Visited a regional rescue and inspection service today. Their crews work in pairs from a van and need a heavy-lift reconnaissance quadcopter that finds people and faults from the air, and sometimes brings equipment along.

**What it must do**
- Carry a daylight camera, a thermal imager and a laser rangefinder good to 1,500 m, stabilised in three axes and able to look straight down.
- Fly 25 minutes with 3 kg of payload, and lift 6 kg when asked.
- Weigh no more than 20 kg at take-off with the 6 kg on board.
- Sense obstacles ahead, behind and on both sides.
- Send video and take commands over 10 km.
- Work in rain, from -10 to 40 °C, and in force 6 wind.

**What it must fit**
- The van's bay is 800 mm long, 550 wide and 550 high. The aircraft goes in and comes out ready without tools.
- Their payloads clamp on two round rails, 10 mm in diameter and 70 mm between centres. They reach 200 mm below the rails' centres and must clear the ground.
- Payloads draw up to 60 W at 24 V through a B-coded, five-pole M8 plug.
- They land in grass, so the cameras must stay at least 120 mm above the ground, whichever way they point.

**Handling**
- The battery is changed in the field without tools.
- One person carries the aircraft in one hand, payload included.
- The crew must be able to make the rotors dead while camera and radio stay on.

**Business**
About 150 aircraft a year. This is a premium product: buyers pay for lift and dependability, but we can't waste money on tooling. We build small unmanned aircraft. There is budget for up to eight production moulds, and we have no lay-up room for composites.

The designer's answer:

## What 6 kg and 25 minutes ask of the rotors

I budget 10.1 kg for the aircraft. The pieces add up to about 11.6 kg, so I size for 17.6 kg with full payload: 173 N, or 43 N per rotor in the hover. For wind and control I want twice that in bursts.

Four 560 mm rotors sweep 4 × π × 0.28² = 0.985 m². With 3 kg on board the thrust is 143 N, and the ideal hover power √(143³ / (2 × 1.225 × 0.985)) is 1.1 kW. At 61 % overall efficiency that is 1.8 kW. Twenty-five minutes take 750 Wh; a 12-cell pack of 44.4 V and 18 Ah holds 799 Wh.

## Main choices

| Question | Taken | Weighed | Why it loses |
|---|---|---|---|
| Rotor size | 560 mm | 457 mm | Hover power grows by 560/457 to 2.2 kW; the pack lasts 22 minutes |
| Packing | Arms hinge rearward | Fixed arms | 768 + 560 = 1,328 mm wide |
| | | Arms that come off | Four loose arms, each with a 41 A plug to remake in the field |
| Battery | Drops in through the roof | Under the belly | It is 120 mm deep and leaves 121 mm for a 200 mm payload |
| Arm lock | Threaded sleeve over the split | Second pin, 18 mm from the hinge | 0.1 mm of play there is 1.6 mm at the rotor |

The front rotors stand 698 mm apart, the rear ones 768 mm, with 620 mm lengthwise between the pairs. Neighbouring discs clear each other by about 60 mm at least. Front arms fold 104°, rear arms 60°, with the blades laid back along the arms. Folded, the aircraft is about 481 mm wide, 720 long and 482 high, with its legs on.

## A flat-pack frame that resists twist

Three 2 mm aluminium decks carry arms, legs, battery and payload. The front arms are bolted between the lower two, the rear arms between the upper two. Decks on columns alone would resist opposed diagonal thrust only by bending. V braces therefore stiffen the sides of both bays, with a cross at each end of the lower bay and one at the tail of the upper. The decks are 6061-T6, soft enough for self-clinching nuts.

The battery stands on the middle deck. Two quarter-turn latches hold it, each on an A-shaped bridge screwed through the upper deck into the braces. The aircraft can therefore hang from the battery's folding handle.

## The arm joint

Each arm ends in a tongue in a slotted fork. An M38 × 1.5 sleeve runs over the split and seats on a 30° cone, which doesn't wedge, so it comes loose by hand. At 90 N of burst thrust:

- Sleeve, 45/38.6 mm at the split: 90 × 260 / 4,100 mm³ = 6 MPa.
- Fork neck, 31/27 mm, at the longer rear forks: 90 × 334 / 1,242 mm³ = 24 MPa.
- Carbon tube, 30/27 mm, at the socket's mouth: 90 × 225 / 912 mm³ = 22 MPa.

The hinge pin is a bought friction insert; its 2.5 N m keeps a folded arm where it is put.

## Rotor drive

A direct-drive motor needs no gearbox. At 170 rpm/V it gives 60 / (2π × 170) = 0.056 N m/A, so 41 A makes 2.3 N m. I estimate 90 N at 6,000 rpm: 360 N in all, 2.1 times the full weight. Hovering with 6 kg takes about 2.3 × 43/90 = 1.1 N m against 1.2 rated, which is a thin margin. The lower 8 × 16 × 5 bearing takes the thrust against a shoulder; the upper one floats on a wave washer.

Four bursts draw 164 A; the cells allow 180 A for ten seconds. That leaves 9 % on an estimate, so it has to be worked out again with the stronger motors that the last table asks for.

## Legs for a 200 mm payload

The rails' centres are 241 mm above the ground, so the payload clears by 41 mm. The legs lean 29°. In a 6 g landing with sliding skids, each takes 518 N, or 64 N m at its socket. A 25/23 mm tube (435 mm³) then carries 146 MPa in bending and 6 in compression. Braces lead the moment on to the middle deck; their feet reach about 170 MPa, against a yield of about 275.

## Camera head

Three like direct-drive motors give yaw ±166°, roll ±42°, and pitch from 92° down to 32° up. The controller stays 2° inside the stops, so straight down is reached in level flight. With the nose up, the head has to yaw aside so that its roll axis takes the tilt. Each motor is rated at 0.03 N m. If 0.3 kg lies 1.5 mm off an axis, it asks 0.3 × 9.81 × 0.0015 = 0.004 N m. A steel cap balances the pitch motor. The unit hangs on four silicone dampers, with two posts to catch it if they tear.

## Pieces and processes at 150 a year

| Pieces | Material | Process | What it asks of the shape |
|---|---|---|---|
| Two shells, battery case | PC-ABS | Injection moulding | 2 mm walls, draft, slides for side openings |
| Blades, two hands | PA6-GF30 | Injection moulding | Blunt 0.8 mm trailing edge |
| Skid caps | EPDM | Rubber moulding | Parts at the rim |
| Nose, tail, fairings, pods, tray, lid | PA12 | Powder printing | No tooling; undercuts are free |
| Decks, braces, bridges, hangers | 6061-T6 | Laser, holes in a jig | Flat profiles |
| Forks, sockets, sleeves, motor bases | 6061-T6 | Turning, some milling | Round bodies, few chuckings |
| Mounts, heat sinks, gimbal links | 6061-T6 | Milling | Pockets reached from few sides |
| Motor bells, propeller hubs | 7075-T6 | Turning; milling or laser | Small, highly loaded |
| Motor shafts, flux rings, camera cap | Stainless and mild steel | Turning | Round, few chuckings |
| Arm, leg and skid tubes | Carbon | Bought, cut and drilled | Plain round tube |

That makes six moulds of the eight allowed. Motors' stators and magnets, bearings, sensors, radio, flight controller, cells and dampers are bought.

## Leads, switches and rain

Every arm lead runs inside its tube, and slides in a plastic liner where the arm folds. Coils beside a rubber bush hold the slack. One button on the tail switches the motor rail alone; the other switches electronics and payload. Button leads have three-way plugs and throttle leads two-way ones at the distribution board, so they can't be swapped. The payload regulator gives 24 V at 3 A, 72 W.

The two radio rods hang under the front pods, away from the fuselage. Camera pairs look to all four sides. The distribution board, the speed controllers and the gimbal's controller are varnished, and pods, battery tray and belly drain.

## Building and servicing it

The lower shell takes nose, tail and lower deck, then the distribution board and front forks, the middle deck, the rear forks and the upper deck. Arms are pinned and their looms drawn out through the open tubes before the motor pods go on. The battery tray then roofs the distribution board, and the upper shell closes it. The gimbal comes off with its dock by four bolts and two plugs; each leg by one thumb screw.

## Check against the brief

| Target | Verdict |
|---|---|
| 25 minutes with 3 kg | Missed with any reserve, and still to be tested: the rotors alone use 94 % of the pack, the electronics about 2 % more and a 60 W payload another 3 %, which leaves 1 % to land on. Before release it needs a taller pack, as the case is full, and stronger motors, as the added weight would use up their thin margin with 6 kg; the two have to be sized together, and lid, latches and roof drawn anew for the taller cells; the model that follows still has the present pack and motors |
| 6 kg lift | To be tested; 2.1 times the weight by estimate, and less with the taller pack |
| 20 kg at take-off | To be weighed with the taller pack and stronger motors, which have 2.4 kg to share: the parts list gives 17.6 kg without them, 1.5 kg over my own budget |
| Bay 800 × 550 × 550, no tools | Met: about 720 × 481 × 482; the taller pack may use the height that is left |
| Rails 10 mm, 70 mm apart | Met: 10 mm tubes, 35 mm to each side of the middle |
| Payload 200 mm deep | Met: 241 mm, if the payload stays behind the front hanger's forward face; ahead of it the gimbal's arm and supply lead need the room |
| Cameras 120 mm up | Met: about 140 mm at the worst angle |
| Three sensors in three axes; straight down | Met: daylight camera, thermal imager and rangefinder share the head; 90° down in level flight |
| 1,500 m ranging | To be tested; the rangefinder is rated for just that |
| 24 V, 60 W, M8 plug | Met: 72 W, from a B-coded, five-pole socket in the belly |
| Obstacles on four sides | To be tested; a camera pair on each, but the rotors turn close to the side pairs' line of sight; their clear field has to be drawn first, and the pairs moved if it is too narrow |
| 10 km radio | To be tested; the radio is rated for it |
| Force 6, -10 to 40 °C | To be tested; the taller pack must also make up for what cold cells lose, and the stronger motors be rated for 40 °C |
| Rain | To be tested; it sheds water but isn't watertight, as nose and tail lap without seals, which they must get if water reaches the electronics |
| Battery change | Met: two finger latches |
| Dead rotors | Met after a normal landing: separate motor switch. In the air the flight controller bridges it; how that bridge opens after a crash has still to be worked out |
| One-hand carry | To be tested at full load |
| Cost | Not costed |

The blade is the piece to prove first, as one that tears off could hit someone. Propellers are usually proved at twice their centrifugal pull, and damp PA6-GF30 holds only about 110 MPa. With an eye 4.5 mm thick I estimate 66 MPa at the edge of the pivot bore at 6,000 rpm, and so 132 in that test. The eye is therefore 7 mm thick. That adds about 5 % to the pull and leaves 66 × 1.05 × 4.5 / 7 = 45 MPa, or 90 in the test. Before release damp blades must still pass it at 40 °C behind a guard, for the highest speed the motors can reach; until then the rotors may turn only behind one.

design.py (build123d, millimetres) builds the pieces and their assembly, and ends with product, the parts list, where each made piece names the folder of its shop programs. Part 1 of 5:

FILE: design.py
"""Heavy-lift reconnaissance quadcopter: folding arms, four direct-drive rotors, a three-axis camera gimbal."""

import functools
import math

from build123d import *


UP = (Align.CENTER, Align.CENTER, Align.MIN)
DOWN = (Align.CENTER, Align.CENTER, Align.MAX)
OVER = Rot(180, 0, 0)
SIDES = (1, -1)

# ---- Fits and stock holes
GLUE = 0.05  # play of a bonded seat
PRESS, CAP_PRESS = 0.04, 0.08  # interference of the motors' shafts and of the camera's cap
SEAT, SMALL_SEAT = 0.015, 0.012  # interference of a bearing in its seat: rotor motors, gimbal motors
LEAD = 0.4  # lead-in chamfer
PITCH = {2: 0.4, 2.5: 0.45, 3: 0.5, 4: 0.7}
CLEAR = {2: 2.4, 2.5: 2.9, 3: 3.4, 4: 4.5}
SUNK = {2: 4.5, 3: 6.8}  # countersinks for ISO 10642 heads
CLINCH = {3: (4.2, 6.3, 1.5), 4: (5.4, 7.9, 2)}  # self-clinching nuts: hole, body, height
PILOT = 2.3  # for 2.9 thread-forming screws
INSERT_L = 4
DOWEL = 3  # ISO 2338 dowels and ISO 8752 spring pins

# ---- Layout: the nose points to -y
SWEEP = 30
ARM_L = 280  # from the fold to the rotor
FRONT_MOTOR = (349, -315)
REAR_MOTOR = (384, 305)
REAR_DROOP = 2.5
PROP_ANGLES = (36, -33, 36, 46)
FRONT_FOLD, REAR_FOLD = 104, 60

# ---- Frame: three decks; braces along both sides and across both ends close them into a box against twist
PLATE_T = 2  # the decks are 6061-T6, HRB 60, soft enough for their self-clinching nuts
LOWER_Z = 295
ROOT_SQ = 42
RISER_H = 15
MID_Z = LOWER_Z + PLATE_T + ROOT_SQ
UPPER_Z = MID_Z + PLATE_T + RISER_H + ROOT_SQ
LOWER_OUTLINE = [(64, -175, 8), (86, -138, 8), (68, -100, 30), (68, -30, 20), (82, -10, 10), (82, 30, 10), (70, 50, 20), (68, 90, 30), (52, 152, 6)]
MID_OUTLINE = [(64, -175, 8), (84, -138, 8), (74, -90, 30), (74, 75, 20), (106, 116, 8), (106, 128, 8), (88, 159, 8)]
UPPER_OUTLINE = [(32, -166, 8), (47, -146, 8), (47, -100, 20), (75, -81, 5), (75, 80, 30), (105, 116, 8), (105, 128, 8), (88, 159, 8)]
LOWER_WINDOWS = [(0, -152, 56, 24), (0, -95, 34, 72), (44, -98, 30, 30), (0, -40, 60, 22), (0, 14, 66, 60), (0, 99, 58, 78)]  # x, y, width, length; mirrored
MID_WINDOWS = [(0, -143, 56, 22), (0, -103, 80, 44), (0, -70, 62, 9), (0, 20, 96, 120), (0, 121, 58, 58), (45, 108, 18, 22)]  # the distribution board lifts out through the largest
UPPER_WINDOWS, UPPER_WAY = [(0, -112, 68, 58), (0, -66, 62, 18)], (13, -154)  # the flight controller's lead rises to the computer through a grommet
UPPER_POST, POST_D = (24, -159), 6
LOWER_SPAN, LOWER_BRACE_X, LOWER_BRACES_Y = 100, 61, (-63, 80)  # a V from each leg to each fork
END_SPAN, END_BRACES_Y = 92, (-170, 147)  # a cross at each end of the lower bay
UPPER_SPAN, UPPER_STRUT = 160, 6  # a V on each side of the battery, with a strut under the front bridge
TAIL_SPAN = 140  # a cross between the rear forks; the bridges and the two upper braces stand as far apart
BRIDGE_HEAD, BRIDGE_FOOT, BRIDGE_W = (14, 10), (6, 4, 8), 5  # the latches' bridges: width and depth of the head; each foot's reach in and out, and its height
BRACE_T, BRACE_W, BRACE_FOOT, BRACE_TAP = 6, 3.5, (8, 10), 7
LEG_BRACE_T, LEG_BRACE_FOOT, LEG_BRACE_W, LEG_BRACE_TAP = 8, (31, 6), (13, 9), 9.5  # they lead each leg's moment up to the middle deck
REAR_WAY = (64, 92)  # where the rear arms' cables pass the middle deck
LOOP_AT, LOOP_HOLE, LOOP_RIM = (47, -32), 8, 1.2  # where the gimbal's supply lead passes the lower deck
BELLY_SOCKETS, BELLY_SOCKET = (LOOP_AT, (0, -43)), (10, 0.75, 12, 3)  # M8 sockets for gimbal and payload: thread, pitch, length, flange's height
GIMBAL_CONTACTS, PAYLOAD_CONTACTS, CONTACT_PCD = (0, 90, 180), (0, 60, 120, 210, 330), 3.4  # IEC 61076-2-104, coded A and B: neither takes the other's plug
GROMMET_HOLE, GROMMET_BORE, GROMMET_RIM, GROMMET_LIP, SLIM_LIP = 16, 12, 2.5, 2, 1

# ---- Fuselage skin: y, half width, bottom, top, upper and lower corner radius
WALL, DRAFT, RIB_DRAFT = 2, 1, 0.6  # the sides lean in above and below the seam
BELLY = 275
NOSE_SEAM, TAIL_SEAM = -198, 181
SHELL_ROWS = ((NOSE_SEAM, 81, BELLY, 440, 30, 26), (-135, 93, BELLY, 450, 40, 28), (-72, 101, BELLY, 455, 46, 30), (-9, 105, BELLY, 458, 48, 32),
              (54, 109, BELLY, 458, 48, 32), (118, 111, BELLY, 456, 46, 32), (TAIL_SEAM, 108, BELLY, 451, 42, 32))
BEZEL_ROWS = ((-226, 72, 294, 430, 22, 22), (-222, 76, 286, 434, 25, 24), (-212, 79, 278, 438, 28, 26), SHELL_ROWS[0])
TAIL_ROWS = (SHELL_ROWS[-1], (194, 105, 279, 447, 38, 32), (206, 98, 288, 439, 30, 31), (214, 87, 302, 428, 19, 28))
SEAM_Z, SEAM_RISE = 386, 3  # height at the nose, and degrees
GASKET_T = 1
ACCESS_D = 8  # plugged holes in the belly, under the screws of radio and regulators
BELLY_DRAINS, BELLY_DRAIN_D, DAM = ((48, -162), (48, 160)), 3, (20, 1.6, 8)  # and the collar round the gimbal lead's grommet: outside, wall, height
FILTER_T, FILTER_LAP = 1, 4  # water-repellent fleece behind the vents
LIP_L, LIP_T, LIP_PLAY, LIP_ROOT, COVER_WALL = 5, 1.6, 0.3, 2.5, 1.8  # the spigots of bezel and tail cover, and the wall of their sides
END_SCREWS = ((-188, (400, 372), 35), (171, (420, 325), 55))  # bezel and tail cover: y, the heights on each side, x under the belly
BOSS_D, BOSS_L, BOSS_SET, BOSS_TONGUE = 9, 6, 2.25, (12, 3.5)
GUIDES_Y, GUIDE_T, GUIDE_W, GUIDE_H, GUIDE_DROP = (-95, -30, 35, 95), 1.8, 4, 32, 4
FLOOR_COLUMN_D, FLOOR_RIB, SPRUE_FOOT_D = 12, (1.3, 6), 9.6
SPACER = (8, 4.3)  # plain M4 spacers: under the rear forks, and in the floor's columns, where they take the bolts' clamp
FORK_PORTS = ((-163, 47.5), (146, 51.5))  # y and width of the openings that the fairings cover
LEG_PORT = (69, 23.3, 21.3)  # x and half axes
PANEL_OUTLINE, PANEL_DEPTH = [(-172, 434, 4), (-108, 434, 4), (-108, 408, 8), (-128, 393, 4), (-152, 392, 4), (-172, 406, 8)], 0.7  # y, z: the air inlet on each cheek
INLET_Y, INLET_Z, INLET_W, INLET_H = (-154, -147, -140, -133, -126), 414, 3, 22
SIDE_EYES_Y, SIDE_EYE_Z = (-75, 13), 414
STEREO_SET, STEREO_BAR = 6.4, (10, 4)  # the bar that joins the two cameras of a side: its depth under the skin, width and thickness
COMPASS, COMPASS_Z = (30, 7, 18), 410  # on the tail's wall, 260 from the battery's leads
OUTLET_Z, OUTLET_W, OUTLET_H = (318, 326, 334, 342, 350), 96, 3.5
BUTTON_X, BUTTON_Z, BUTTON_D, BUTTON_FLANGE_D, BUTTON_SEAL = 18, 374, 16, 18, (0.6, 0.5)  # the seal free and squeezed

# ---- Nose
MOUTH, MOUTH_RIM = (0, 67.5, 298, 426, 18, 18), (3.5, 1.2)  # the bead round it: width and height
BROW_Y, BROW_Z = -214, 389
BACK_Y, BACK_Z = -195, 375
EYE_X, EYE_Z, EYE_D, EYE_L, EYE_BODY, EYE_SET = 44, 407, 8, 7, 14, 0.5
NOSE_LENS_D, NOSE_RECESS, NOSE_RING = 12, (21, 16, 1.5), (14.4, 1)
RADOME_HALF, RADOME_TOP_Y, RADOME_FOOT_Y, RADOME_PLAY = 47, -199, -222, 0.3
RADAR = (56, 48, 9)
RADAR_Z, RADAR_HOLES, RADAR_FLANGE = 330, (66, 38), 1.5

# ---- Satellite antenna
GNSS_Y, GNSS_Z, GNSS_D, GNSS_H, GNSS_FOOT_D, GNSS_FOOT_H, GNSS_PCD, GNSS_HOLE = -115, 449, 44, 32, 47, 9, 30, 12
GNSS_PAD_T, GNSS_SEAL = 2.5, (1, 0.8)  # the seal under its foot, free and squeezed

# ---- Arm fold: x runs out along the arm from the hinge pin, +y is the side that it folds to
TUBE_D, TUBE_BORE = 30, 27
BARREL_D, NECK_D, NECK_END = 40, 31, -20
FORK_BORE, FORK_WAY, FORK_BORE_END = 27, 23, -18
FLANGE_D, FLANGE_T = 57, 8
FRONT_REACH, REAR_REACH = 55, 69  # from the middle of the four bolts to the hinge pin
ROOT_BOLTS = (22, 31)
CONE_START, CONE_ANGLE, PILOT_END, PILOT_D, PILOT_PLAY = 15, 30, 20.5, 38.6, 0.05  # the cone is too steep to wedge: 3 N m on the sleeve seats it with 320 N
CONE_END = CONE_START + (BARREL_D - PILOT_D) / 2 / math.tan(math.radians(CONE_ANGLE))
SLOT_FLOOR, TONGUE_T, TONGUE_HALF, TONGUE_D = -9, 17, 15, 35
SLOT_W = TONGUE_T + 0.1
PIN_Y, PIN_D, PIN_SEAT, PIN_SEAT_D = 9, 5, 15, 11
PIN_BARREL_D, PIN_BARREL_L, BUSH_L = 8, 13, 6  # the pin is a friction torque insert, which keeps the folded arm where it is put
TONGUE_WAY, TONGUE_WAY_Y, LINER = 14, -3, (12, 30)  # the leads slide in a plastic liner: bore and length
TUBE_KEY_X, TUBE_KEY_L, TUBE_KEY_R = 27.5, 6, 12  # a dowel in the socket and a screw in the motor mount clock the tube
STOP_R, STOP_Y = 40, -4.5  # in the rear forks the slot's floor curves up from here to stop the folded arm
SHOULDER_X, TUBE_START, THREAD_END, SOCKET_END, SOCKET_TAIL_D = 22.3, 25, 39, 55, 34
LOCK_THREAD, LOCK_PITCH, LOCK_TURNS = 38, 1.5, 5  # M38 x 1.5
SLEEVE_D, SLEEVE_END, SLEEVE_EDGE = 45, 53, 3
SLEEVE_THREAD, SLEEVE_RELIEF_D, SLEEVE_LIP_X, SLEEVE_LIP_D = (23.5, 35.5), 42, 41, 34.3
SLEEVE_HOLLOW = (45.8, 50)  # a second relief lightens the lip
ORING_X, ORING_CORD, ORING_GROOVE_D, ORING_GROOVE_W = 43.5, 1.5, 36.5, 2
FAIRING_SCREW_X, FAIRING_PAD_Z, FAIRING_PLAY = -15, 25.5, 0.2
COLLAR_D, COLLAR_END = 43.4, 13.8
# Fairings: x, skew, half width, half height, fullness
FRONT_FAIRING = ((0, 0, 22.3, 22.3, 2), (-9, 10, 24, 23, 2.2), (-19, 19, 28, 27, 3), (-29, 22, 33, 31, 3.2), (-40, 22, 38, 35, 3.2))
REAR_FAIRING = ((0, 0, 22.6, 22.3, 2.4), (-12, -10, 24.5, 23, 3.2), (-24, -21, 27, 24.5, 4), (-36, -30, 31, 26.5, 4.5), (-49, -30, 36, 29, 4.5))
RIB_T, RIB_OUT = 3.5, 25

# ---- Motor pod: x runs out along the arm from the rotor's axis, z from the tube's axis
POD_D, DECK_Z, DECK_T, DECK_W = 72, 20, 5, 37
CLAMP_END, CLAMP_STEP, CLAMP_FACE, TUBE_END = -78, -50, -43, -46
CLAMP_SECTION = [(24, -10, 3), (24, 10, 3), (11, 18.5, 12)]  # y, z; mirrored
CLAMP_WAY, SLIT_W = 24, 1.5
CABLE_BUSH, BUSH_SET = (TUBE_BORE + 0.8, 8.8, 8), 90  # grips the arm's cables this far inside the tube's end
PINCH_X, PINCH_Y, PINCH_SEAT, PINCH_BORE = (-74, -54), 19.5, 8, 6
CLAMP_WINDOWS, CLAMP_WINDOW = (-67.5, -60.5), (5, 15, 6.5)
CLOCK_X = -64  # the screw under the clamp
MOTOR_PCD, MOTOR_PILOT, MOTOR_PILOT_H = 32, 22, 1.5
POD_PCD, POD_SCREW_ANGLES = 59, (52, 128, 232, 308)
DECK_POCKET, DECK_SKIN = (15, 33.5, 56), 1.8  # radii and degrees
PHASE_X, PHASE_SLOT, PHASE_PITCH, PHASE_D = -27, (7, 16), 5, 3  # the grommet closes round each lead
COVER_Z, COVER_CORE_D, COVER_BORE, COLUMN_D = -13, 67, 63, 7
SKIRT = [(-40, 9), (-8, 12), (8, 10), (20, 3), (27, -8), (28, COVER_Z)]  # x, z: the lower edge of the smooth band
POD_BLOCK, POD_BLOCK_X = (30, 36.5, 7), -4  # length, reach and top of the ribbed block on each side
POD_GROOVES, POD_RIB_ANGLES = (-11, -3, 5), (40, 52, 138)
LAMP_W, LAMP_H, LAMP_Z, LAMP_OUT = 24, 8, 1, 1
LAMP_BOARD, LAMP_BOARD_X = (22, 14), 26.4
SINK_D, SINK_T, SINK_W, FIN_Z, FIN_T, FIN_PITCH, FIN_COUNT = 68, 2.5, 28, -19, 2, 6, 7
BOARD_T = 1.6
ESC_D, ESC_HOLES, PAD_GAP = 61, ((0, 26.5), (0, -26.5)), 0.5
DRAIN_AT, DRAIN_D = (29.5, 3), 2.5  # at the pod's low end
AERIAL_X, AERIAL_POST, AERIAL_POST_D, AERIAL_TAP = -27.5, 10, 8, 7
AERIAL_TOP_D, AERIAL_FOOT_D, AERIAL_POST_H, AERIAL_H, AERIAL_WELL, AERIAL_FLOOR = 29, 24, 6, 20, 11, 2
AERIAL_VENT_D, AERIAL_VENT_Z = 2.5, -10.5
SMA_D, SMA_PITCH, SMA_L = 6.35, 0.706, 10  # SMA, 1/4-36
ROD_D, ROD_TIP_D, ROD_L, ROD_LEAN = 14, 11, 167, 3

# ---- Rotor motor, 6213 outrunner: z from the deck
BASE_T, BASE_HUB_D, BOSS_TOP, STATOR_BORE = 3.2, 39, 22, 24
BASE_WINDOW, BASE_GROOVE = (22, 32, 44), (16, 1.5)  # radii and degrees; each window opens to the rim by a groove, for air and rain
BEARING_BORE, BEARING_D, BEARING_W, BEARING_LAND = 8, 16, 5, 13  # 688
PRELOAD_RING, SEAT_PLAY = (15.6, 12.8, 0.9), 0.015  # the lower bearing takes the thrust; the upper one floats on a wave washer
STATOR_D, STATOR_Z, STATOR_H, STATOR_YOKE_D, SLOTS, COIL_END = 62, 6, 13, 40, 24, 2
MAGNET_T, POLES, AIR_GAP = 2.5, 28, 0.5
RING_BORE, RING_Z = STATOR_D + 2 * (AIR_GAP + MAGNET_T), 4
BELL_FOOT, BELL_INSIDE, BELL_RIM, BELL_TOP, BELL_BORE, BELL_PAD_D = STATOR_Z + STATOR_H, 24, 26, 28.5, 64, 30
VENTS, VENT_W, SPOKES, BELL_WINDOW = 24, 4, 6, (18, 29, 42)
SHAFT_HEAD_D, SHAFT_HEAD_H, SHAFT_TAP, SHAFT_PLAY = 12, 2.5, 10, 0.01
SHAFT_END = 0.3  # short of the lower bearing's face, so that the screw clamps the inner rings
SHIM_D, WASHER_D, WASHER_T = 10.5, 10, 1

# ---- Folding propeller, 22 x 9 inch
PROP_R, PIVOT_R = 280, 31
HUB_W, HUB_T, HUB_WEB, HUB_STEP, HUB_PCD, HUB_TOP_T, HUB_WAIST = 22, 6, 3.5, 17, 20, 4, 8
EYE_OUTSIDE, BLADE_T, BLADE_BORE, SLIP_T, SLIP_D, BLADE_SPRING_D = 28, 7, 10, 0.8, 22, 18
SPIGOT_D, SPIGOT_L, SPIGOT_SEAT = 6, (1.3, 2.5), 1.5  # the bush is let into both hub plates, so the screw only clamps
HUB_GAP = BLADE_T + 2 * SLIP_T
# Blade stations from the pivot: x, leading y, trailing y, leading z, trailing z, thickness, and the share of the square shank that is left in the section
# The shank is as wide and thick as the eye and runs out smoothly. The sections' middles rise toward the tip, so the centrifugal pull bends the root against the thrust.
BLADE_ROOT = ((14, EYE_OUTSIDE / 2, -EYE_OUTSIDE / 2, 0, 0, BLADE_T, 1), (24, 14, -15, 0.4, -0.8, 6.4, 0.75), (42, 14.5, -20.5, 3.4, -5, 4.8, 0.25), (70, 17, -31, 6.5, -11, 3.9, 0))
BLADE_OUTER = (BLADE_ROOT[-1], (110, 16, -28.5, 6, -7, 3.2, 0), (160, 12.5, -23, 5.2, -2.4, 2.5, 0), (210, 6, -16, 4.4, 0.9, 1.9, 0), (PROP_R - PIVOT_R, -1, -10, 3.8, 2.6, 1.3, 0))
BLADE_EDGE, BLADE_CAMBER = 0.8, 0.03  # the trailing edge is left blunt for the mould
BLADE_SWING = (139.5, 145)  # back and forward; both end short of the hubs and of the other blade

# ---- Landing gear: z runs up the leg from the skid's axis
SKID_X, LEG_Y, LEG_LEAN = 215, 10, 29
LEG_D, LEG_BORE, LEG_TUBE_L, SKID_L = 25, 23, 265, 314
CAP_D, CAP_L, CAP_END, CAP_BORE = 32, 17, 3, 24.3
LEG_L = (LOWER_Z - CAP_D / 2) / math.cos(math.radians(LEG_LEAN))
LEG_SOCKET_D, LEG_SOCKET_L, LEG_SOCKET_DEPTH, LEG_BOLTS = 40, 66, 44, (22, 20)
LEG_RELIEF_D, LEG_RELIEF, LEG_VENT_D, LEG_TAP, THUMB_SEAT_D = 36, (5, 27), 15, 9.5, 17
PLUG_HEAD, PLUG_L, PLUG_HOLLOW, PLUG_FLOOR, LEG_SCREW_Z, LEG_FLAT = 16, 25, 20, 3, 36, 18.5
LEG_TUBE_Z = LEG_L - LEG_SOCKET_L + LEG_SOCKET_DEPTH - PLUG_HEAD - LEG_TUBE_L
TEE_D, TEE_L, TEE_H, BEAD_D, BEAD_W = 29, 60, 47, 31, 4
TEE_LUG, TEE_SLIT = (18.5, 33, 10), 0.6  # reach, height and width of the pinch lug; its ears butt once the collar has closed on the leg
TEE_PIN_Z, TEE_PIN_L, PLUG_PIN_Z, PLUG_PIN_L = 33, 28, -12, 24  # tee and plug are bonded to the leg, and a cross pin clocks each

# ---- Payload mount
PAD_Z = BELLY - 1
HANGERS_Y, HANGER_T, HANGER_BOLT, HANGER_BAR = (LEG_Y - 30, LEG_Y + 30), 8, 57, 8  # the bolts stand right before and behind the legs' sockets
HANGER_OUTLINE = [(HANGER_BOLT + 5, 0, 1), (HANGER_BOLT + 5, -HANGER_BAR, 1), (49, -HANGER_BAR, 2), (49, -22, 14), (40, -42, 6), (27, -42, 5), (20, -24, 10), (20, -HANGER_BAR, 2)]  # x, z; mirrored
RAIL_X, RAIL_Y, RAIL_DROP, RAIL_D, RAIL_WALL, RAIL_L = 35, 15, 33, 10, 1, 150

# ---- Gimbal
GIMBAL_Y = -95
DOCK_FLANGE, DOCK_FLANGE_T, DOCK_BODY, DOCK_H, DOCK_ROOM, DOCK_FLOOR, DOCK_BOLTS, DOCK_SCREWS = (60, 83), 3, 42, 21, 37, 5, (49, 72), 24  # its bolts stand clear of the damper plates
DOCK_KEY = (16, 2)  # the raised pad on its front
DOCK_PORT, DOCK_PORT_D = (8, -8), 5  # x and z of the hole for the supply lead
DOCK_WEEP, DOCK_WEEP_D = (-8, DOCK_FLOOR - DOCK_H + 1.2), 2  # drains the dock at its floor
DOCK_SEAL = (5, 1.5)  # the foam frame on its rim: width and free thickness
DAMPER_PLATE, DAMPER_PITCH, DAMPER_HOLE, DAMPER_D, DAMPER_GAP, DAMPER_KNOB = (66, 62), (53, 48), 7, 12, 10, 9
KEEPER_L, KEEPER_HOLE, KEEPER_WASHER = 15, 9, (12, 3.2, 1)  # two posts pass freely through the lower plate and catch it if the dampers tear
YAW_Z = PAD_Z - DOCK_H - 2 * PLATE_T - DAMPER_GAP
HEAD_Z, HEAD_AHEAD = 179, 10  # the head stands before the yaw axis to balance the arm and the roll motor
# Gimbal motor, three alike: z from the mounting face to the output face
GM_D, GM_H, GM_FLANGE, GM_PCD, GM_OUT_PCD = 27, 16, 4, 19, 17
GM_WELL_D, GM_LOW, GM_SEAT_D, GM_BOSS_D, GM_BOSS_TOP, GM_YOKE_D = 10.6, 3.6, 15, 11, 12.5, 13.4
GM_LEAD_R, GM_LEAD_HOLE, GM_COIL_END = 6.75, 1.2, 0.8
GM_BEARING, GM_SHIM = (5, 9, 3), (6.5, 0.3)  # MR95; a shim on each inner ring keeps clip and bell off what stands still
CLIP_T, CLIP_GROOVE, CLIP_SLOT = 0.6, 4.8, 0.7  # DIN 471, 5 mm
GM_STATOR_D, GM_STATOR_Z, GM_STATOR_H, GM_SLOTS, GM_POLES = 20, 5.2, 6, 12, 14
GM_BELL_Z, GM_BELL_BORE, GM_BELL_INSIDE, GM_WAY, GM_SHAFT_END, GM_PLAY = 4.4, 24, GM_BOSS_TOP + GM_SHIM[1], 3.2, 1.2, 0.03
GM_PILOT_D, GM_HEAD_H, GM_BOARD_HOLE = 8, 1, 12  # the shaft's head centres the next link; the driver's parts stand in the hole behind the base
GM_COVER, GM_COVER_WALL, GM_COVER_PORT, GM_DRIVER_LEAD = (14.4, 4.4), 1, 7, 4  # shuts that hole: diameter and height; the notch for the leads; where the yaw driver's lead enters
YAW_RANGE, ROLL_RANGE, PITCH_RANGE = (-166, 166), (-42, 42), (-92, 32)  # between the stops; the controller keeps 2 degrees or more inside them
GM_STOP_R, GM_STOP_SLOT, GM_STOP_L, YAW_STOP_ANGLE, YAW_STOP_OUT, ROLL_EAR_R, PITCH_GROOVE = 17.5, 4, (18, 24, 16), 72, 14.5, 22, 3.5
BEAM_T, BACK_T, YOKE_T, YOKE_Y, YOKE_W = 4, 5, 4, 36, 14
ARM_EDGE, ARM_NECK, ARM_RIB = 37, 7, (9, 2, 8.5)  # the rib along its edge: width at the foot, height, radius of the blend
LEAD_SLOT = (24, 3)  # lets the leads out from behind a motor
CUP_D, CUP_BORE, CUP_RIM, PITCH_X, YOKE_X = 31, 28, 26, 35, 38
HEAD_W, HEAD_H, HEAD_R, HEAD_FRONT, HEAD_SEAM, HEAD_BACK, HEAD_EDGE = 50, 48, 11, -27, -17, 27, 2.5
HEAD_ROOM = (-23, 17, 22, 7)  # x from, x to, half height, corner radius
HEAD_FACE_T, HEAD_LIP, HEAD_TAB = 4, 6, (12, 3.4)
THERMAL, DAYLIGHT = (-11, -7, 14), (8.5, -7, 16)  # x, z and diameter of the two lenses
LENS_RECESS, FINDER, FINDER_Z = (43, 22, 1.5), (26, 12), 11
FINDER_RECESS, FINDER_SET = [(20, 5, 2.2), (16, 19.5, 2.2)], 0.6  # x, z; mirrored
CAP_HOLE, HEAD_CAP_D, HEAD_CAP_H = 24, 30, 10  # solid steel: it balances the pitch motor about the roll axis

# ---- Battery, 12 cells, 44.4 V 18 Ah: only its lid is seen
PACK_W, PACK_L, PACK_Y, PACK_R, PACK_PLAY = 104, 204, 40, 8, 0.4
TRAY_LEDGE, TRAY_LEDGE_T, TRAY_H, TRAY_WALL, TRAY_SCREWS = 8, 3, 50, 1.6, (78, 188)
TRAY_FLOOR, TRAY_BLISTER, TRAY_DRAIN, TRAY_DRAIN_D = 1.2, (6.6, 1.9), (9, 96), 4  # the floor roofs the distribution board, and drains behind radio and receiver
PACK_Z = MID_Z + PLATE_T + TRAY_LEDGE_T
LID_Z, LID_TOP, LID_EDGE, LID_LEDGE_Z = 450, 464, 4, 457
WELL_GAP, WELL_SEAL, WELL_SEAL_Z = 2.2, (3, 4), 455  # round the lid; the foam strip in it, free thickness and height
LID_LAP, LID_SKIN, LID_RIBS, COAMING_H = (1.5, 8), 2, (-20, 20), 12
HANDLE_L, HANDLE_REACH, HANDLE_T, HANDLE_ARM, HANDLE_BAR, HANDLE_PIN_L = 120, 42, 6, 7, 8, 16  # raised, it leaves 106 x 31 for the hand
HANDLE_ROOM, HANDLE_PLAY, HANDLE_SWING = 4.5, 0.3, 112
LID_SCREW_X, LID_SCREW_DROP, LID_LUG = 30, 4, (8, 4.5)
CELLS, CELLS_Y, CELL_PAD, CELL_BUFFER, CELL_SHEET = (84, 180, 106), 4.5, (80, 50, 3.5), (60, 6, 40), (82, 0.5, 96)
CELL_CUSHION, CUSHION_Z, CELL_STOP, CELL_STOP_X = (7, 8, 40), 4, (20, 13, 14), 30  # 6.2 to 8 is free on each face, and 8 % of swelling takes 3.4; four soft strips centre the stack near the case's stiff corners
CONTACT, CONTACT_Y, CONTACT_PITCH, CONTACT_D = (36, 12), -52, 18, 6
CONTACT_EARS, PLUG_EAR, PLUG_BOSS = 46, 6, (8, 2)  # plug and socket are each held by two M3 screws; the plug's ears stand on bosses in the case
DATA_PINS, DATA_PIN_PITCH, DATA_PIN_D = 4, 2, 1
LATCH_POST, LATCH_BOSS_D, POST_SEAL = (8, 15, 8), 13.6, (1.5, 10.4, 2)  # diameter, height and stud; it passes freely through the canopy, in an O-ring: cord, seat's diameter and depth
LATCH_GAP, LATCH_D, LATCH_REACH, LATCH_T, LATCH_PLAY, WAVE_T = 12, 22, 17, 5.4, 0.3, 0.6
LATCH_TURN, DETENT_R, DETENT_BOSS_D, DIMPLE_D, PEG_D, PEG_H = 90, 8.5, 8, 2.7, 4, 3.5  # a peg stops the latch shut and open, and a sprung ball holds it there
PLUNGER_D, PLUNGER_L, PLUNGER_BALL, PLUNGER_STROKE = 4, 9, 2.5, 0.8

# ---- Avionics
PDB, PDB_Y, PDB_HOLES, STANDOFF_H = (88, 100), 8, (78, 90), 8
RADIO, RADIO_Y = (86, 50, 12.7), 105
RECEIVER, RECEIVER_Y = (86, 50, 11.2), 105
MODULE_HOLES = (70, 34)
REGULATOR, REGULATOR_AT, REGULATOR_HOLES, REGULATOR_SOCKETS = (16.5, 35.7, 33.5), (47, -62), 24, (17, 28)
FC, FC_Y, FC_TRAY, FC_DAMPERS, FC_GAP = (85.5, 42, 33), -96, (116, 44), (102, 28), 9
COMPUTER, COMPUTER_Y, COMPUTER_HOLES, CHIP_H = (90, 62), -114, (82, 54), 2
FC_SOCKETS, RADIO_SOCKETS, RECEIVER_SOCKETS = (-30, -18, -6, 6, 18, 30), (-33, -11, 0, 11, 33), (-20, 0)
FC_BATTERY_SOCKET = (24, 8)  # x and height
COMPUTER_SOCKET, COMPUTER_SIDES, COMPUTER_ENDS = (7, 6, 4.5), (39, (-15, -5, 5, 15)), (27, (-26, -13, 0, 13, 26))
COOLER, FAN_S, FAN_T, FAN_PITCH = (42, 42, 12), 40, 10, 32


# ---- Where the leads meet the boards, in each board's coordinates
PDB_TERMINAL, PDB_FRONT, PDB_REAR, XT60_PITCH = (9, -8), (22, -50), (44, 30), 7.2
PDB_FRONT_SIGNAL, PDB_REAR_SIGNAL, PDB_FEED, PDB_SWITCH, PDB_AUTOPILOT = (22, -28), (27, 44), (37, -14), (16, 44), (0, 44)
SWITCH_PITCH = 2.5  # each button's leads take the outer ways of a three-way JST GH socket
ESC_POWER, ESC_PHASE, ESC_SIGNAL, ESC_LAMP, LAMP_PADS = (-16.8, 4.6), (-1.6, 7.4), (-18, 15.5), (22.5, 0), (1.5, 3)
BULLET_D, BULLET_L, BULLET_HEAD = 5.2, 6.4, 3.2  # sockets for angled 4 mm bullet plugs stand upright on the controller's pads; the plug's head
PLUG_H, FEED_PLUG_H, TERMINAL_H, XT60_H, XT60_OUT = 4.2, 7, 6, 4.2, 5.8


# ================================================================ Sketch helpers

def outline(points, plane=Plane.XY):
    """A sketch through corners (x, y) or (x, y, radius)."""
    spots, corners = [Vector(*p[:2]) for p in points], []
    for k, point in enumerate(points):
        here = spots[k]
        back, on = (spots[k - 1] - here).normalized(), (spots[(k + 1) % len(spots)] - here).normalized()
        half, r = math.radians(back.get_angle(on)) / 2, point[2] if len(point) > 2 else 0
        corners.append((here + back * r / math.tan(half), here + (back + on).normalized() * r * (1 / math.sin(half) - 1), here + on * r / math.tan(half)) if r else (here,))
    with BuildSketch(plane) as sketch:
        with BuildLine():
            for before, corner in zip(corners[-1:] + corners, corners):
                if (corner[0] - before[-1]).length > 1e-6:
                    Line(before[-1], corner[0])
                if len(corner) == 3:
                    ThreePointArc(*corner)
        make_face()
    return sketch.sketch


def both_sides(half):
    """An outline from its +x half."""
    return [*half, *((-p[0], *p[1:]) for p in reversed(half))]


def broken(points):
    """A turned profile (radius, place) with the chamfers of corners (radius, place, chamfer) worked in."""
    out = []
    for k, (r, z, *edge) in enumerate(points):
        for other in (points[k - 1], points[(k + 1) % len(points)]) if edge else ():
            share = edge[0] / math.dist((r, z), other[:2])
            out.append((r + (other[0] - r) * share, z + (other[1] - z) * share))
        if not edge:
            out.append((r, z))
    return out


def turned(points, axis="Z"):
    """The half section of a turned piece, to revolve about Z or X."""
    return outline(broken(points), Plane.XZ if axis == "Z" else Plane.YX)


def sector(inner, outer, degrees, r, z=0):
    """A window between two radii, about the +x axis."""
    with BuildSketch(Plane.XY.offset(z)) as window:
        Circle(outer)
        Circle(inner, mode=Mode.SUBTRACT)
        rise = 2 * outer * math.tan(math.radians(degrees / 2))
        Polygon((0, 0), (2 * outer, -rise), (2 * outer, rise), align=None, mode=Mode.INTERSECT)
        fillet(window.vertices(), r)
    return window.sketch


def grid(pitch, centre=(0, 0)):
    """The corners of a hole pattern."""
    return [(centre[0] + i * pitch[0] / 2, centre[1] + j * pitch[1] / 2) for i in SIDES for j in SIDES]


def paired(points):
    """Points and their mirror images across x = 0."""
    return [(side * p[0], *p[1:]) for p in points for side in SIDES[:2 if p[0] else 1]]


def ring(pcd, angles):
    return [(pcd / 2 * math.cos(math.radians(a)), pcd / 2 * math.sin(math.radians(a))) for a in angles]


def facing(point, way):
    """A place whose z points that way."""
    return Plane(point, z_dir=way).location


def tapped(d, depth):
    """A blind tapped hole below z = 0, with its drilled run-out."""
    with BuildPart() as hole:
        Cylinder(d / 2, depth, align=DOWN)
        Cylinder((d - PITCH[d]) / 2, depth + 2 * PITCH[d], align=DOWN)
    return hole.part


def seam_height(y):
    return SEAM_Z + (y - NOSE_SEAM) * math.tan(math.radians(SEAM_RISE))


def hoop(row, inset=0, shift=0):
    """One section of the fuselage, widest at the seam."""
    y, half, low, high, r_top, r_low = row
    waist = seam_height(y) + GASKET_T / 2
    corner = lambda z, r: (half - inset - abs(z - waist) * math.tan(math.radians(DRAFT)), z, r - inset)
    sides = [(half - inset, low + inset, r_low - inset), (half - inset, high - inset, r_top - inset)] if row == MOUTH else [corner(low + inset, r_low), (half - inset, waist), corner(high - inset, r_top)]
    return outline(both_sides(sides), Plane.XZ.offset(-y - shift))


@functools.cache
def skin(rows, inset=0, front=0, back=0):
    """The body through these sections, or the room that far inside it; front and back move its two ends along y."""
    with BuildPart() as body:
        loft([hoop(row, inset, front if row == rows[0] else back if row == rows[-1] else 0) for row in rows])
    return body.part


def room(inset=WALL):
    return skin(SHELL_ROWS, inset, -1, 1)


@functools.cache
def flank(side, y, z):
    """The place on the fuselage's side at y and z, with z pointing out of it."""
    point, normal = max(skin(SHELL_ROWS).solid().find_intersection_points(Axis((0, y, z), (side, 0, 0))), key=lambda hit: side * hit[0].X)
    return Plane(point, x_dir=Vector(0, 0, 1) - normal * normal.Z, z_dir=normal).location


def skin_height(y):
    return max(point.Z for point, _ in skin(SHELL_ROWS).solid().find_intersection_points(Axis((0, y, BELLY), (0, 0, 1))))


# ================================================================ Places

SEAM = Pos(0, NOSE_SEAM, SEAM_Z) * Rot(SEAM_RISE, 0, 0)
ARM_SIDE = (1, -1, 1, -1)  # arms 1 and 2 are in front, 3 and 4 behind
SPIN = (1, -1, -1, 1)  # diagonal rotors turn the same way


def root_place(k):
    """The middle of an arm's four root bolts, with x along the arm."""
    (x, y), sweep, run, z = ((FRONT_MOTOR, -SWEEP, ARM_L + FRONT_REACH, MID_Z), (REAR_MOTOR, SWEEP, ARM_L + REAR_REACH, UPPER_Z))[k // 2]
    return Pos(ARM_SIDE[k] * x, y, z - ROOT_SQ / 2) * Rot(0, 0, sweep if ARM_SIDE[k] > 0 else 180 - sweep) * Pos(-run, 0, 0)


ROOTS = [root_place(k) for k in range(4)]
ARMS = [place * (Rot(0, REAR_DROOP, 0) * Pos(REAR_REACH, 0, 0) if k > 1 else Pos(FRONT_REACH, 0, 0)) for k, place in enumerate(ROOTS)]
FOLDS = [place if side > 0 else place * OVER for place, side in zip(ARMS, ARM_SIDE)]
PINS = [place * Pos(0, side * PIN_Y, 0) for place, side in zip(ARMS, ARM_SIDE)]
PODS = [place * Pos(ARM_L, 0, 0) for place in ARMS]
MOTORS = [place * Pos(0, 0, DECK_Z) for place in PODS]
HEADINGS = (-SWEEP, 180 + SWEEP, SWEEP, 180 - SWEEP)
ROTORS = [place * Rot(0, 0, angle - heading) for place, angle, heading in zip(MOTORS, PROP_ANGLES, HEADINGS)]
PIVOTS = [place * Rot(0, 0, turn) * Pos(PIVOT_R, 0, BELL_TOP + HUB_T + HUB_GAP / 2) for place in ROTORS for turn in (0, 180)]
ROOT_HOLES = [tuple((place * Pos(*p)).position)[:2] for place in ROOTS for p in grid(ROOT_BOLTS)]
AERIALS = [place * Pos(AERIAL_X, 0, FIN_Z) for place in PODS[:2]]
LEGS = [Pos(0, LEG_Y, 0) * Rot(0, 0, turn) * Pos(SKID_X, 0, CAP_D / 2) * Rot(0, -LEG_LEAN, 0) for turn in (0, 180)]
LEG_SOCKETS = [place * Pos(0, 0, LEG_L - LEG_SOCKET_L) for place in LEGS]
LEG_SEAT = Pos(0, 0, LEG_SOCKET_L) * Rot(0, LEG_LEAN, 0)  # the socket's level top face
LEG_HOLES = [tuple((place * LEG_SEAT * Pos(*p)).position)[:2] for place in LEG_SOCKETS for p in grid(LEG_BOLTS)]
LEG_BRACES = [tuple((place * LEG_SEAT * Pos(0, side * LEG_BOLTS[1] / 2)).position)[:2] for place in LEG_SOCKETS for side in SIDES]
REGULATOR_SCREWS = paired([(REGULATOR_AT[0], REGULATOR_AT[1] + side * REGULATOR_HOLES / 2) for side in SIDES])
LOWER_MODULE_SCREWS = grid(MODULE_HOLES, (0, RADIO_Y)) + REGULATOR_SCREWS
DOCK_HOLES = grid(DOCK_BOLTS, (0, GIMBAL_Y))
HANGER_HOLES = paired([(HANGER_BOLT, y) for y in HANGERS_Y])
DOCK = Pos(0, GIMBAL_Y, PAD_Z)
HEAD = Pos(0, GIMBAL_Y - HEAD_AHEAD, HEAD_Z)
ROLL_Y = YOKE_Y + YOKE_T + GM_H
ARM_BACK = ROLL_Y - HEAD_AHEAD  # from the yaw axis to the roll motor's seat
YAW_DROP = YAW_Z - GM_H - HEAD_Z  # from the yaw arm's top down to the roll axis
GIMBAL_MOTORS = [Pos(0, GIMBAL_Y, YAW_Z) * OVER, HEAD * Pos(0, ROLL_Y, 0) * Rot(90, 0, 0), HEAD * Pos(PITCH_X, 0, 0) * Rot(0, -90, 0)]
GM_ANGLES = (60, 180, 300)
PACK = Pos(0, PACK_Y, 0)
LATCHES = [PACK * Rot(0, 0, turn) * Pos(0, -PACK_L / 2 - LATCH_GAP, LID_LEDGE_Z) for turn in (0, 180)]
BRIDGES_Y = [place.position.Y for place in LATCHES]
DETENTS = [place * Pos(-DETENT_R, 0, 0) for place in LATCHES]
HANDLE = PACK * Pos(0, 0, LID_TOP - HANDLE_T / 2)
TAIL_Y = TAIL_ROWS[-1][0]
BUTTONS = [facing((side * BUTTON_X, TAIL_Y, BUTTON_Z), (0, 1, 0)) for side in SIDES]


def shell_screws():
    """Six into the bezel, then six into the tail cover: two each through the upper shell, the lower shell's sides and the belly."""
    return [place for y, heights, x in END_SCREWS for place in (*(flank(side, y, z) for z in heights for side in SIDES), *(Pos(side * x, y, BELLY) * OVER for side in SIDES))]


def side_eyes(side):
    """The two cameras of one side look the same way, square to the line between them."""
    first, second = (Plane(flank(side, y, SIDE_EYE_Z)) for y in SIDE_EYES_Y)
    along, out = (second.origin - first.origin).normalized(), first.z_dir + second.z_dir
    return [Plane(spot.origin, x_dir=along, z_dir=out - along * out.dot(along)).location for spot in (first, second)]


def eyes():
    """The obstacle cameras: two in the nose, two in the tail, two on each side."""
    ends = [facing((side * EYE_X, y, EYE_Z), (0, way, 0)) for y, way in ((BROW_Y, -1), (TAIL_Y, 1)) for side in SIDES]
    return ends + [place for side in SIDES for place in side_eyes(side)]


# ================================================================ Fuselage covers

def cone(d, height, degrees=DRAFT):
    """A drafted boss or hole, d across at z = 0, that narrows upward, or downward if the height is negative."""
    with BuildPart() as part:
        revolve(turned([(0, 0), (d / 2, 0), (d / 2 - abs(height) * math.tan(math.radians(degrees)), height), (0, height)]), Axis.Z)
    return part.part


def fork_ports():
    with BuildSketch(Plane.YZ) as ports:
        for (y, width), place in zip(FORK_PORTS, ROOTS[::2]):
            with Locations((y, place.position.Z)):
                RectangleRounded(width, ROOT_SQ + 1.5, 2.5)
    return ports.sketch


def make_lower_shell(drilled=True):
    with BuildPart() as shell:
        add(skin(SHELL_ROWS))
        add(room(), mode=Mode.SUBTRACT)
        split(bisect_by=Plane(SEAM), keep=Keep.BOTTOM)
        with BuildSketch(Plane.XY.offset(BELLY + WALL / 2)):  # floor ribs
            for x, y in DOCK_HOLES[:2] + HANGER_HOLES[::2]:
                with Locations((0, y)):
                    Rectangle(2 * x, FLOOR_RIB[0])
        extrude(amount=FLOOR_RIB[1], taper=RIB_DRAFT)
        with Locations(*[(x, y, BELLY) for x, y in DOCK_HOLES + HANGER_HOLES]):  # columns up to the lower deck
            add([cone(FLOOR_COLUMN_D, LOWER_Z - BELLY), cone(FLOOR_COLUMN_D, PAD_Z - BELLY)])
            Hole(SPACER[0] / 2 + GLUE, WALL)
            add(Pos(0, 0, WALL) * cone(SPACER[0] + 2 * GLUE, LOWER_Z - BELLY, -RIB_DRAFT), mode=Mode.SUBTRACT)
        with Locations((0, GIMBAL_Y, BELLY + WALL)):  # a collar keeps running water from the gimbal's lead
            add(cone(DAM[0], DAM[2]) - cone(DAM[0] - 2 * DAM[1], DAM[2], -RIB_DRAFT))
        with Locations((0, LEG_Y, BELLY)):  # the sprue's foot
            add(cone(SPRUE_FOOT_D, PAD_Z - BELLY))
        with BuildSketch(Plane.XY.offset(BELLY)):  # for the legs, the gimbal's data lead, two sockets, a screwdriver and the rain
            with Locations(*paired([(LEG_PORT[0], LEG_Y)])):
                Ellipse(*LEG_PORT[1:])
            with Locations((0, GIMBAL_Y)):
                Circle(GROMMET_BORE / 2)
            with Locations(*BELLY_SOCKETS):
                Circle(BELLY_SOCKET[0] / 2 + 0.1)
            with Locations(*LOWER_MODULE_SCREWS):
                Circle(ACCESS_D / 2)
            with Locations(*paired(BELLY_DRAINS)):
                Circle(BELLY_DRAIN_D / 2)
        extrude(amount=LOWER_Z - BELLY, mode=Mode.SUBTRACT)
        extrude(fork_ports(), amount=150, both=True, mode=Mode.SUBTRACT)
        screws = shell_screws()
        with Locations(*screws[4:6], *screws[10:], *(screws[2:4] + screws[8:10]) * drilled):
            Hole(CLEAR[3] / 2, WALL + 1)
    return shell.part


def air_inlets():
    with BuildSketch(Plane.YZ) as slots:
        with Locations(*[(y, INLET_Z) for y in INLET_Y]):
            SlotOverall(INLET_H, INLET_W, rotation=90)
    return slots.sketch


def roof_openings():
    """The satellite antenna's cup and the battery well."""
    well = extrude(pack_plan(LID_TOP, WELL_GAP, 0), amount=LID_LEDGE_Z - COAMING_H - LID_TOP, taper=DRAFT, mode=Mode.PRIVATE)
    return [Pos(0, GNSS_Y, GNSS_Z) * cone(GNSS_FOOT_D + 0.6, 10, -DRAFT), PACK * well]

def make_upper_shell(drilled=True):
    rim = Plane(SEAM).offset(GASKET_T)
    with BuildPart() as inside:  # what stands on its inner face
        with Locations((0, GNSS_Y, GNSS_Z - GNSS_PAD_T)):  # the cup for the satellite antenna
            add(cone(GNSS_FOOT_D + 1 + 2 * WALL, 8, -DRAFT))
        with Locations(PACK):  # the coaming of the battery well
            add(extrude(pack_plan(LID_LEDGE_Z, WELL_GAP + WALL, 0), amount=-COAMING_H, taper=DRAFT, mode=Mode.PRIVATE))
        for y in GUIDES_Y:  # ribs that reach down inside the lower shell
            wall, z = flank(1, y, seam_height(y)).position.X - WALL, seam_height(y) + GASKET_T
            with BuildSketch(Plane.XY.offset(z + GUIDE_H)):
                with Locations(*paired([(wall - GUIDE_W / 2 + 1, y)])):
                    Rectangle(GUIDE_W + 2, GUIDE_T)
            extrude(amount=-GUIDE_H - GUIDE_DROP, taper=RIB_DRAFT)
            for side in SIDES:
                notch = [(side * x, h) for x, h in ((wall - LIP_PLAY, 0), (wall + 5, 0), (wall + 5, -GUIDE_DROP - 1), (wall - LIP_PLAY - 1, -GUIDE_DROP - 1))]
                extrude(outline(notch, Plane((0, y, z), x_dir=(1, 0, 0), z_dir=-rim.y_dir)), amount=GUIDE_T, both=True, mode=Mode.SUBTRACT)
        add(room(WALL / 2), mode=Mode.INTERSECT)
    with BuildPart() as shell:
        add(skin(SHELL_ROWS))
        add(room(), mode=Mode.SUBTRACT)
        split(bisect_by=rim, keep=Keep.TOP)
        add(inside.part)
        with BuildPart(mode=Mode.PRIVATE) as cheeks:
            extrude(outline(PANEL_OUTLINE, Plane.YZ), amount=150, both=True)
            add(room(PANEL_DEPTH), mode=Mode.SUBTRACT)
        add(cheeks.part, mode=Mode.SUBTRACT)
        extrude(air_inlets(), amount=150, both=True, mode=Mode.SUBTRACT)
        add(roof_openings(), mode=Mode.SUBTRACT)
        with Locations((0, GNSS_Y, GNSS_Z)), Locations(*ring(GNSS_PCD, GM_ANGLES)):
            Hole(CLEAR[3] / 2, GNSS_PAD_T)
        for place, detent in zip(LATCHES, DETENTS):  # bosses for the latch posts' seals and the plungers, widest in the roof, and the stop pegs
            roof, top = skin_height(place.position.Y) - WALL / 2, LID_LEDGE_Z - LATCH_PLAY
            with Locations((0, place.position.Y, roof)):
                add(cone(LATCH_BOSS_D, top - roof))
            with Locations((detent.position.X, detent.position.Y, roof)):
                add([cone(DETENT_BOSS_D, top - roof), cone(DETENT_BOSS_D, LID_LEDGE_Z - PLUNGER_L - roof)])
                Hole((PLUNGER_D - PITCH[PLUNGER_D] * (not drilled)) / 2, PLUNGER_L)
            with Locations((-detent.position.X, detent.position.Y, roof)):
                add(cone(PEG_D, LID_LEDGE_Z + PEG_H - roof))
            with Locations((0, place.position.Y, top)):
                CounterBoreHole(LATCH_POST[0] / 2 + LATCH_PLAY, POST_SEAL[1] / 2, POST_SEAL[2], PLUNGER_L)
        if drilled:
            screws = shell_screws()
            with Locations(*screws[:2], *screws[6:8]):
                Hole(CLEAR[3] / 2, WALL + 1)
            with Locations(*eyes()[4:]):
                Hole(EYE_D / 2 + 0.1, WALL + 1)
            with Locations((0, GNSS_Y, GNSS_Z)):
                Hole(GNSS_HOLE / 2, GNSS_PAD_T)
    return shell.part


def end_bosses(places, way):
    """Bosses for the shells' screws, each on a tongue that runs that way along y into the cover's spigot."""
    with BuildPart() as bosses:
        for place in places:
            inward = -Plane(place).z_dir
            along = (Vector(0, way, 0) - inward * inward.Y * way).normalized()
            with Locations(Plane(place.position + inward * BOSS_SET, x_dir=along, z_dir=-inward)):
                Cylinder(BOSS_D / 2, BOSS_L, align=DOWN)
                with Locations((0, 0, -0.9)):
                    Box(BOSS_TONGUE[0], BOSS_D - 1, BOSS_TONGUE[1], align=(Align.MIN, Align.CENTER, Align.MAX))
                Hole(2, BOSS_L)
    return bosses.part


def make_shell_gasket(side):
    with BuildPart() as gasket:
        with Locations(SEAM * Pos(side * 75, -2, 0)):
            Box(100, TAIL_SEAM - NOSE_SEAM + 6, GASKET_T, align=(Align.CENTER, Align.MIN, Align.MIN))
        add(skin(SHELL_ROWS), mode=Mode.INTERSECT)
        add(room(), mode=Mode.SUBTRACT)
    return gasket.part


def make_inlet_filter(side):
    with BuildPart() as fleece:
        with Locations((side * 75, sum(INLET_Y) / len(INLET_Y), INLET_Z)):
            Box(100, INLET_Y[-1] - INLET_Y[0] + INLET_W + 2 * FILTER_LAP, INLET_H + 2 * FILTER_LAP)
        add(room(), mode=Mode.INTERSECT)
        add(room(WALL + FILTER_T), mode=Mode.SUBTRACT)
    return fleece.part


def stereo_bar(side):
    places, (width, thick) = side_eyes(side), STEREO_BAR
    base, seat = (places[1].position - places[0].position).length, EYE_SET + EYE_L
    with BuildPart() as bar:  # two feet that fit the wall, and a square seat for each camera
        with Locations(*places):
            Cylinder(EYE_BODY / 2, STEREO_SET, align=DOWN)
        add(room(), mode=Mode.INTERSECT)
        with BuildSketch(Plane(places[0]).offset(-STEREO_SET)):
            Rectangle(base, width, align=(Align.MIN, Align.CENTER))
            with Locations((0, 0), (base, 0)):
                RectangleRounded(EYE_BODY + 2 * WALL, EYE_BODY + 2 * WALL, WALL)
        extrude(amount=-thick)
        with Locations(*places):
            Hole(EYE_D / 2 + GLUE, seat)
            with Locations((0, 0, -seat)):
                Box(EYE_BODY + 4 * GLUE, EYE_BODY + 4 * GLUE, thick, align=DOWN, mode=Mode.SUBTRACT)
    return bar.part


def make_left_stereo_bar():
    return stereo_bar(1)


def make_right_stereo_bar():
    return stereo_bar(-1)


def make_antenna_seal():
    with BuildPart() as seal:  # drawn free
        add(tube(GNSS_FOOT_D, GNSS_HOLE, GNSS_SEAL[0]))
        with Locations(*ring(GNSS_PCD, GM_ANGLES)):
            Hole(CLEAR[3] / 2)
    return seal.part


def make_well_seal():
    thick, height = WELL_SEAL
    gap = WELL_GAP - (LID_TOP - WELL_SEAL_Z) * math.tan(math.radians(DRAFT))
    with BuildPart() as seal:  # drawn free; the battery's lid squeezes it by a third
        extrude(pack_plan(WELL_SEAL_Z, gap, 0), amount=-height, taper=DRAFT)
        extrude(pack_plan(WELL_SEAL_Z, gap - thick, 0), amount=-height, taper=DRAFT, mode=Mode.SUBTRACT)
    return seal.part


def spigot(row, way, length):
    """The lip with which a cover enters the two shells, that way along y, and its root in the cover's wall."""
    with BuildPart() as lip:
        extrude(hoop(row, WALL + LIP_PLAY), amount=length, dir=(0, way, 0))
        extrude(hoop(row, COVER_WALL - LIP_PLAY), amount=LIP_ROOT, dir=(0, -way, 0))
        extrude(hoop(row, WALL + LIP_PLAY + LIP_T), amount=2 * LIP_L, both=True, mode=Mode.SUBTRACT)
    return lip.part


def make_nose_bezel():
    front, half, low, high = BEZEL_ROWS[0][0], *MOUTH[1:4]
    with BuildPart() as bead:
        extrude(hoop(MOUTH, -MOUTH_RIM[0], front), amount=MOUTH_RIM[1])
        extrude(hoop(MOUTH, 0, front), amount=MOUTH_RIM[1], mode=Mode.SUBTRACT)
        fillet(bead.edges().group_by(Axis.Y)[0], MOUTH_RIM[1] - 0.1)
    with BuildPart() as bezel:
        add(skin(BEZEL_ROWS))
        add(skin(BEZEL_ROWS, COVER_WALL, 3, 1), mode=Mode.SUBTRACT)
        extrude(hoop(MOUTH, -WALL - 0.4, front + 2), amount=-2)
        extrude(hoop(MOUTH, -COVER_WALL, front + 2), amount=front + 2 - BACK_Y - WALL)
        add(spigot(SHELL_ROWS[0], 1, LIP_L))
        with BuildPart(mode=Mode.PRIVATE) as mouth:  # the recess, with the brow that carries the cameras
            extrude(outline([(front - 1, low), (BACK_Y, low), (BACK_Y, BACK_Z), (BROW_Y, BROW_Z, 2), (BROW_Y, high), (front - 1, high)], Plane.YZ), amount=half + 1, both=True)
            extrude(hoop(MOUTH, 0, front - 1), amount=-50, mode=Mode.INTERSECT)
        add(mouth.part, mode=Mode.SUBTRACT)
        with BuildPart(mode=Mode.PRIVATE) as behind:
            extrude(outline([(BACK_Y + 5, BACK_Z - 1), (BROW_Y + WALL, BROW_Z + 1.2), (BROW_Y + WALL, high), (BACK_Y + 5, high)], Plane.YZ), amount=half + 1, both=True)
            extrude(hoop(MOUTH, 0.2, front), amount=-50, mode=Mode.INTERSECT)
        add(behind.part, mode=Mode.SUBTRACT)
        with Locations(facing((0, BROW_Y + 1, EYE_Z), (0, -1, 0))):
            Cylinder(NOSE_RECESS[0] / 2 + WALL, EYE_SET + EYE_L - 1, align=DOWN)
            Hole(NOSE_LENS_D / 2 + 0.1, 2 * EYE_L)
        with BuildSketch(Plane.XZ.offset(-BROW_Y)):
            with Locations((0, EYE_Z)):
                SlotOverall(*NOSE_RECESS[:2])
        extrude(amount=-NOSE_RECESS[2], mode=Mode.SUBTRACT)
        add([bead.part, Pos(0, BROW_Y + NOSE_RECESS[2], EYE_Z) * Rot(90, 0, 0) * tube(NOSE_RING[0], NOSE_LENS_D + 0.2, NOSE_RING[1])])
        with Locations(*eyes()[:2]):
            Cylinder(EYE_D / 2 + WALL, EYE_SET + EYE_L, align=DOWN)
            Hole(EYE_D / 2 + 0.1, EYE_L + 2)
        with BuildSketch(Plane.XZ.offset(-BACK_Y)):  # the radar looks through the back wall
            with Locations((0, RADAR_Z)):
                RectangleRounded(RADAR[0] - 4, RADAR[1] - 4, 3)
                with Locations(*grid(RADAR_HOLES)):
                    Circle(CLEAR[3] / 2)
        extrude(amount=-WALL, mode=Mode.SUBTRACT)
        add(end_bosses(shell_screws()[:6], -1))
    return bezel.part


def radome_body(inset):
    """A wedge that leans back under the brow, with a slanting facet on each side."""
    rows = ((MOUTH[2] + RADOME_PLAY + inset, RADOME_FOOT_Y), (BACK_Z - 0.5 - inset, RADOME_TOP_Y))
    back, half = BACK_Y + 3, RADOME_HALF - 0.4 * inset
    with BuildPart() as body:
        loft([outline(both_sides([(half, y + inset), (half + back - y - inset + 4, back)]), Plane.XY.offset(z)) for z, y in rows], ruled=True)
        extrude(hoop(MOUTH, RADOME_PLAY + inset, BACK_Y + inset), amount=50, mode=Mode.INTERSECT)
    return body.part


def make_radar_cover():
    with BuildPart() as cover:
        add(radome_body(0))
        add(radome_body(WALL), mode=Mode.SUBTRACT)
        with BuildPart(mode=Mode.PRIVATE) as bosses:
            with Locations(*[facing((x, BACK_Y, z), (0, 1, 0)) for x, z in grid(RADAR_HOLES, (0, RADAR_Z))]):
                Cylinder(3.5, 30, align=DOWN)
            add(radome_body(WALL / 2), mode=Mode.INTERSECT)
        add(bosses.part)
        with Locations(*[facing((x, BACK_Y, z), (0, 1, 0)) for x, z in grid(RADAR_HOLES, (0, RADAR_Z))]):
            Hole(PILOT / 2, 8)
    return cover.part


def make_tail_cover():
    with BuildPart() as cover:
        add(skin(TAIL_ROWS))
        add(skin(TAIL_ROWS, COVER_WALL, -1, -WALL), mode=Mode.SUBTRACT)
        add(spigot(TAIL_ROWS[0], -1, LIP_L / 2))
        add(end_bosses(shell_screws()[6:], 1))
        with BuildSketch(Plane.XZ.offset(-TAIL_Y)):  # air outlet
            with Locations(*[(0, z) for z in OUTLET_Z]):
                SlotOverall(OUTLET_W, OUTLET_H)
        extrude(amount=WALL, mode=Mode.SUBTRACT)
        with Locations(*eyes()[2:4]):
            Cylinder(EYE_D / 2 + WALL, EYE_SET + EYE_L, align=DOWN)
            Hole(EYE_D / 2 + 0.1, EYE_L + 2)
        with Locations(*BUTTONS):
            Hole(BUTTON_D / 2 + 0.15, WALL)
        with BuildSketch(Plane.XZ.offset(WALL - TAIL_Y)):  # a rim that squares the compass
            with Locations((0, COMPASS_Z)):
                Rectangle(COMPASS[0] + 2 * (LIP_PLAY + LIP_T), COMPASS[2] + 2 * (LIP_PLAY + LIP_T))
                Rectangle(COMPASS[0] + 2 * LIP_PLAY, COMPASS[2] + 2 * LIP_PLAY, mode=Mode.SUBTRACT)
        extrude(amount=LIP_T)
    return cover.part


def oval(row, inset=0):
    """One section of a fairing: round at the sleeve, fuller and turned toward the fuselage's side further in."""
    x, skew, half_w, half_h, full = row
    bulge = lambda v: math.copysign(abs(v) ** (2 / full), v)
    turns = [math.radians(15 * k + 7.5) for k in range(24)]
    with BuildSketch(Plane(Pos(x, 0, 0) * Rot(0, 0, skew) * Plane.YZ.location)) as section:
        with BuildLine():
            Spline([((half_w - inset) * bulge(math.cos(t)), (half_h - inset) * bulge(math.sin(t))) for t in turns], periodic=True)
        make_face()
    return section.sketch


@functools.cache
def fairing(rear):
    rows, place, fold = (REAR_FAIRING, ARMS[2], REAR_FOLD) if rear else (FRONT_FAIRING, ARMS[0], FRONT_FOLD)
    along, across = Vector(1, 0).rotate(Axis.Z, fold), Vector(0, 1).rotate(Axis.Z, fold)
    flank_at = Vector(0, PIN_Y) + across * (TONGUE_HALF - PIN_Y + 0.5)  # clear of the folded tongue's flank
    with BuildPart() as boot:
        loft([oval(row) for row in rows])
        with Locations(Plane.YZ.offset(-2)):
            Cylinder(COLLAR_D / 2, COLLAR_END + 2, align=UP)
        with Locations((FAIRING_SCREW_X, 0, 0)):  # pads for its two screws
            Cylinder(4, 2 * FAIRING_PAD_Z)
        extrude(outline(both_sides([(RIB_OUT - 3.5, -4), (RIB_OUT - 1.5, -8), (rows[-2][3] - 0.5, rows[-2][0] + 6), (rows[-2][3] - 0.5, rows[-1][0] + 6)]), Plane.ZX), amount=RIB_T / 2, both=True)
        start = rows[-2][0] + (-8 if rear else 14)
        extrude(outline([(COLLAR_END - 1, -BARREL_D / 2), (COLLAR_END - 3, -RIB_OUT), (start, -RIB_OUT - 2), (start, -BARREL_D / 2)]), amount=RIB_T / 2, both=True)
        with Locations(Plane.YZ):
            Cylinder(BARREL_D / 2 + FAIRING_PLAY, 150, mode=Mode.SUBTRACT)
        if rear:
            loft([oval((*rows[2][:2], BARREL_D / 2, BARREL_D / 2, 2), 1), oval(rows[3], 2.4), oval((rows[4][0] - 1, *rows[4][1:]), 2.4)], ruled=True, mode=Mode.SUBTRACT)
        edge = flank_at + along * 40
        extrude(outline([(flank_at.X, flank_at.Y), (edge.X, edge.Y), (30, 50), (30, 0), (flank_at.X, 0)]), amount=SLOT_W / 2, both=True, mode=Mode.SUBTRACT)  # the tongue swings out here
        with Locations((0, PIN_Y, 0)):
            Cylinder(PIN_SEAT_D / 2, 80, mode=Mode.SUBTRACT)
        with Locations((FAIRING_SCREW_X, 0, FAIRING_PAD_Z), Pos(FAIRING_SCREW_X, 0, -FAIRING_PAD_Z) * OVER):
            Cylinder(3.3, 8, align=UP, mode=Mode.SUBTRACT)
            Hole(CLEAR[3] / 2, 10)
        add(place.inverse() * skin(SHELL_ROWS, -FAIRING_PLAY), mode=Mode.SUBTRACT)
    return boot.part
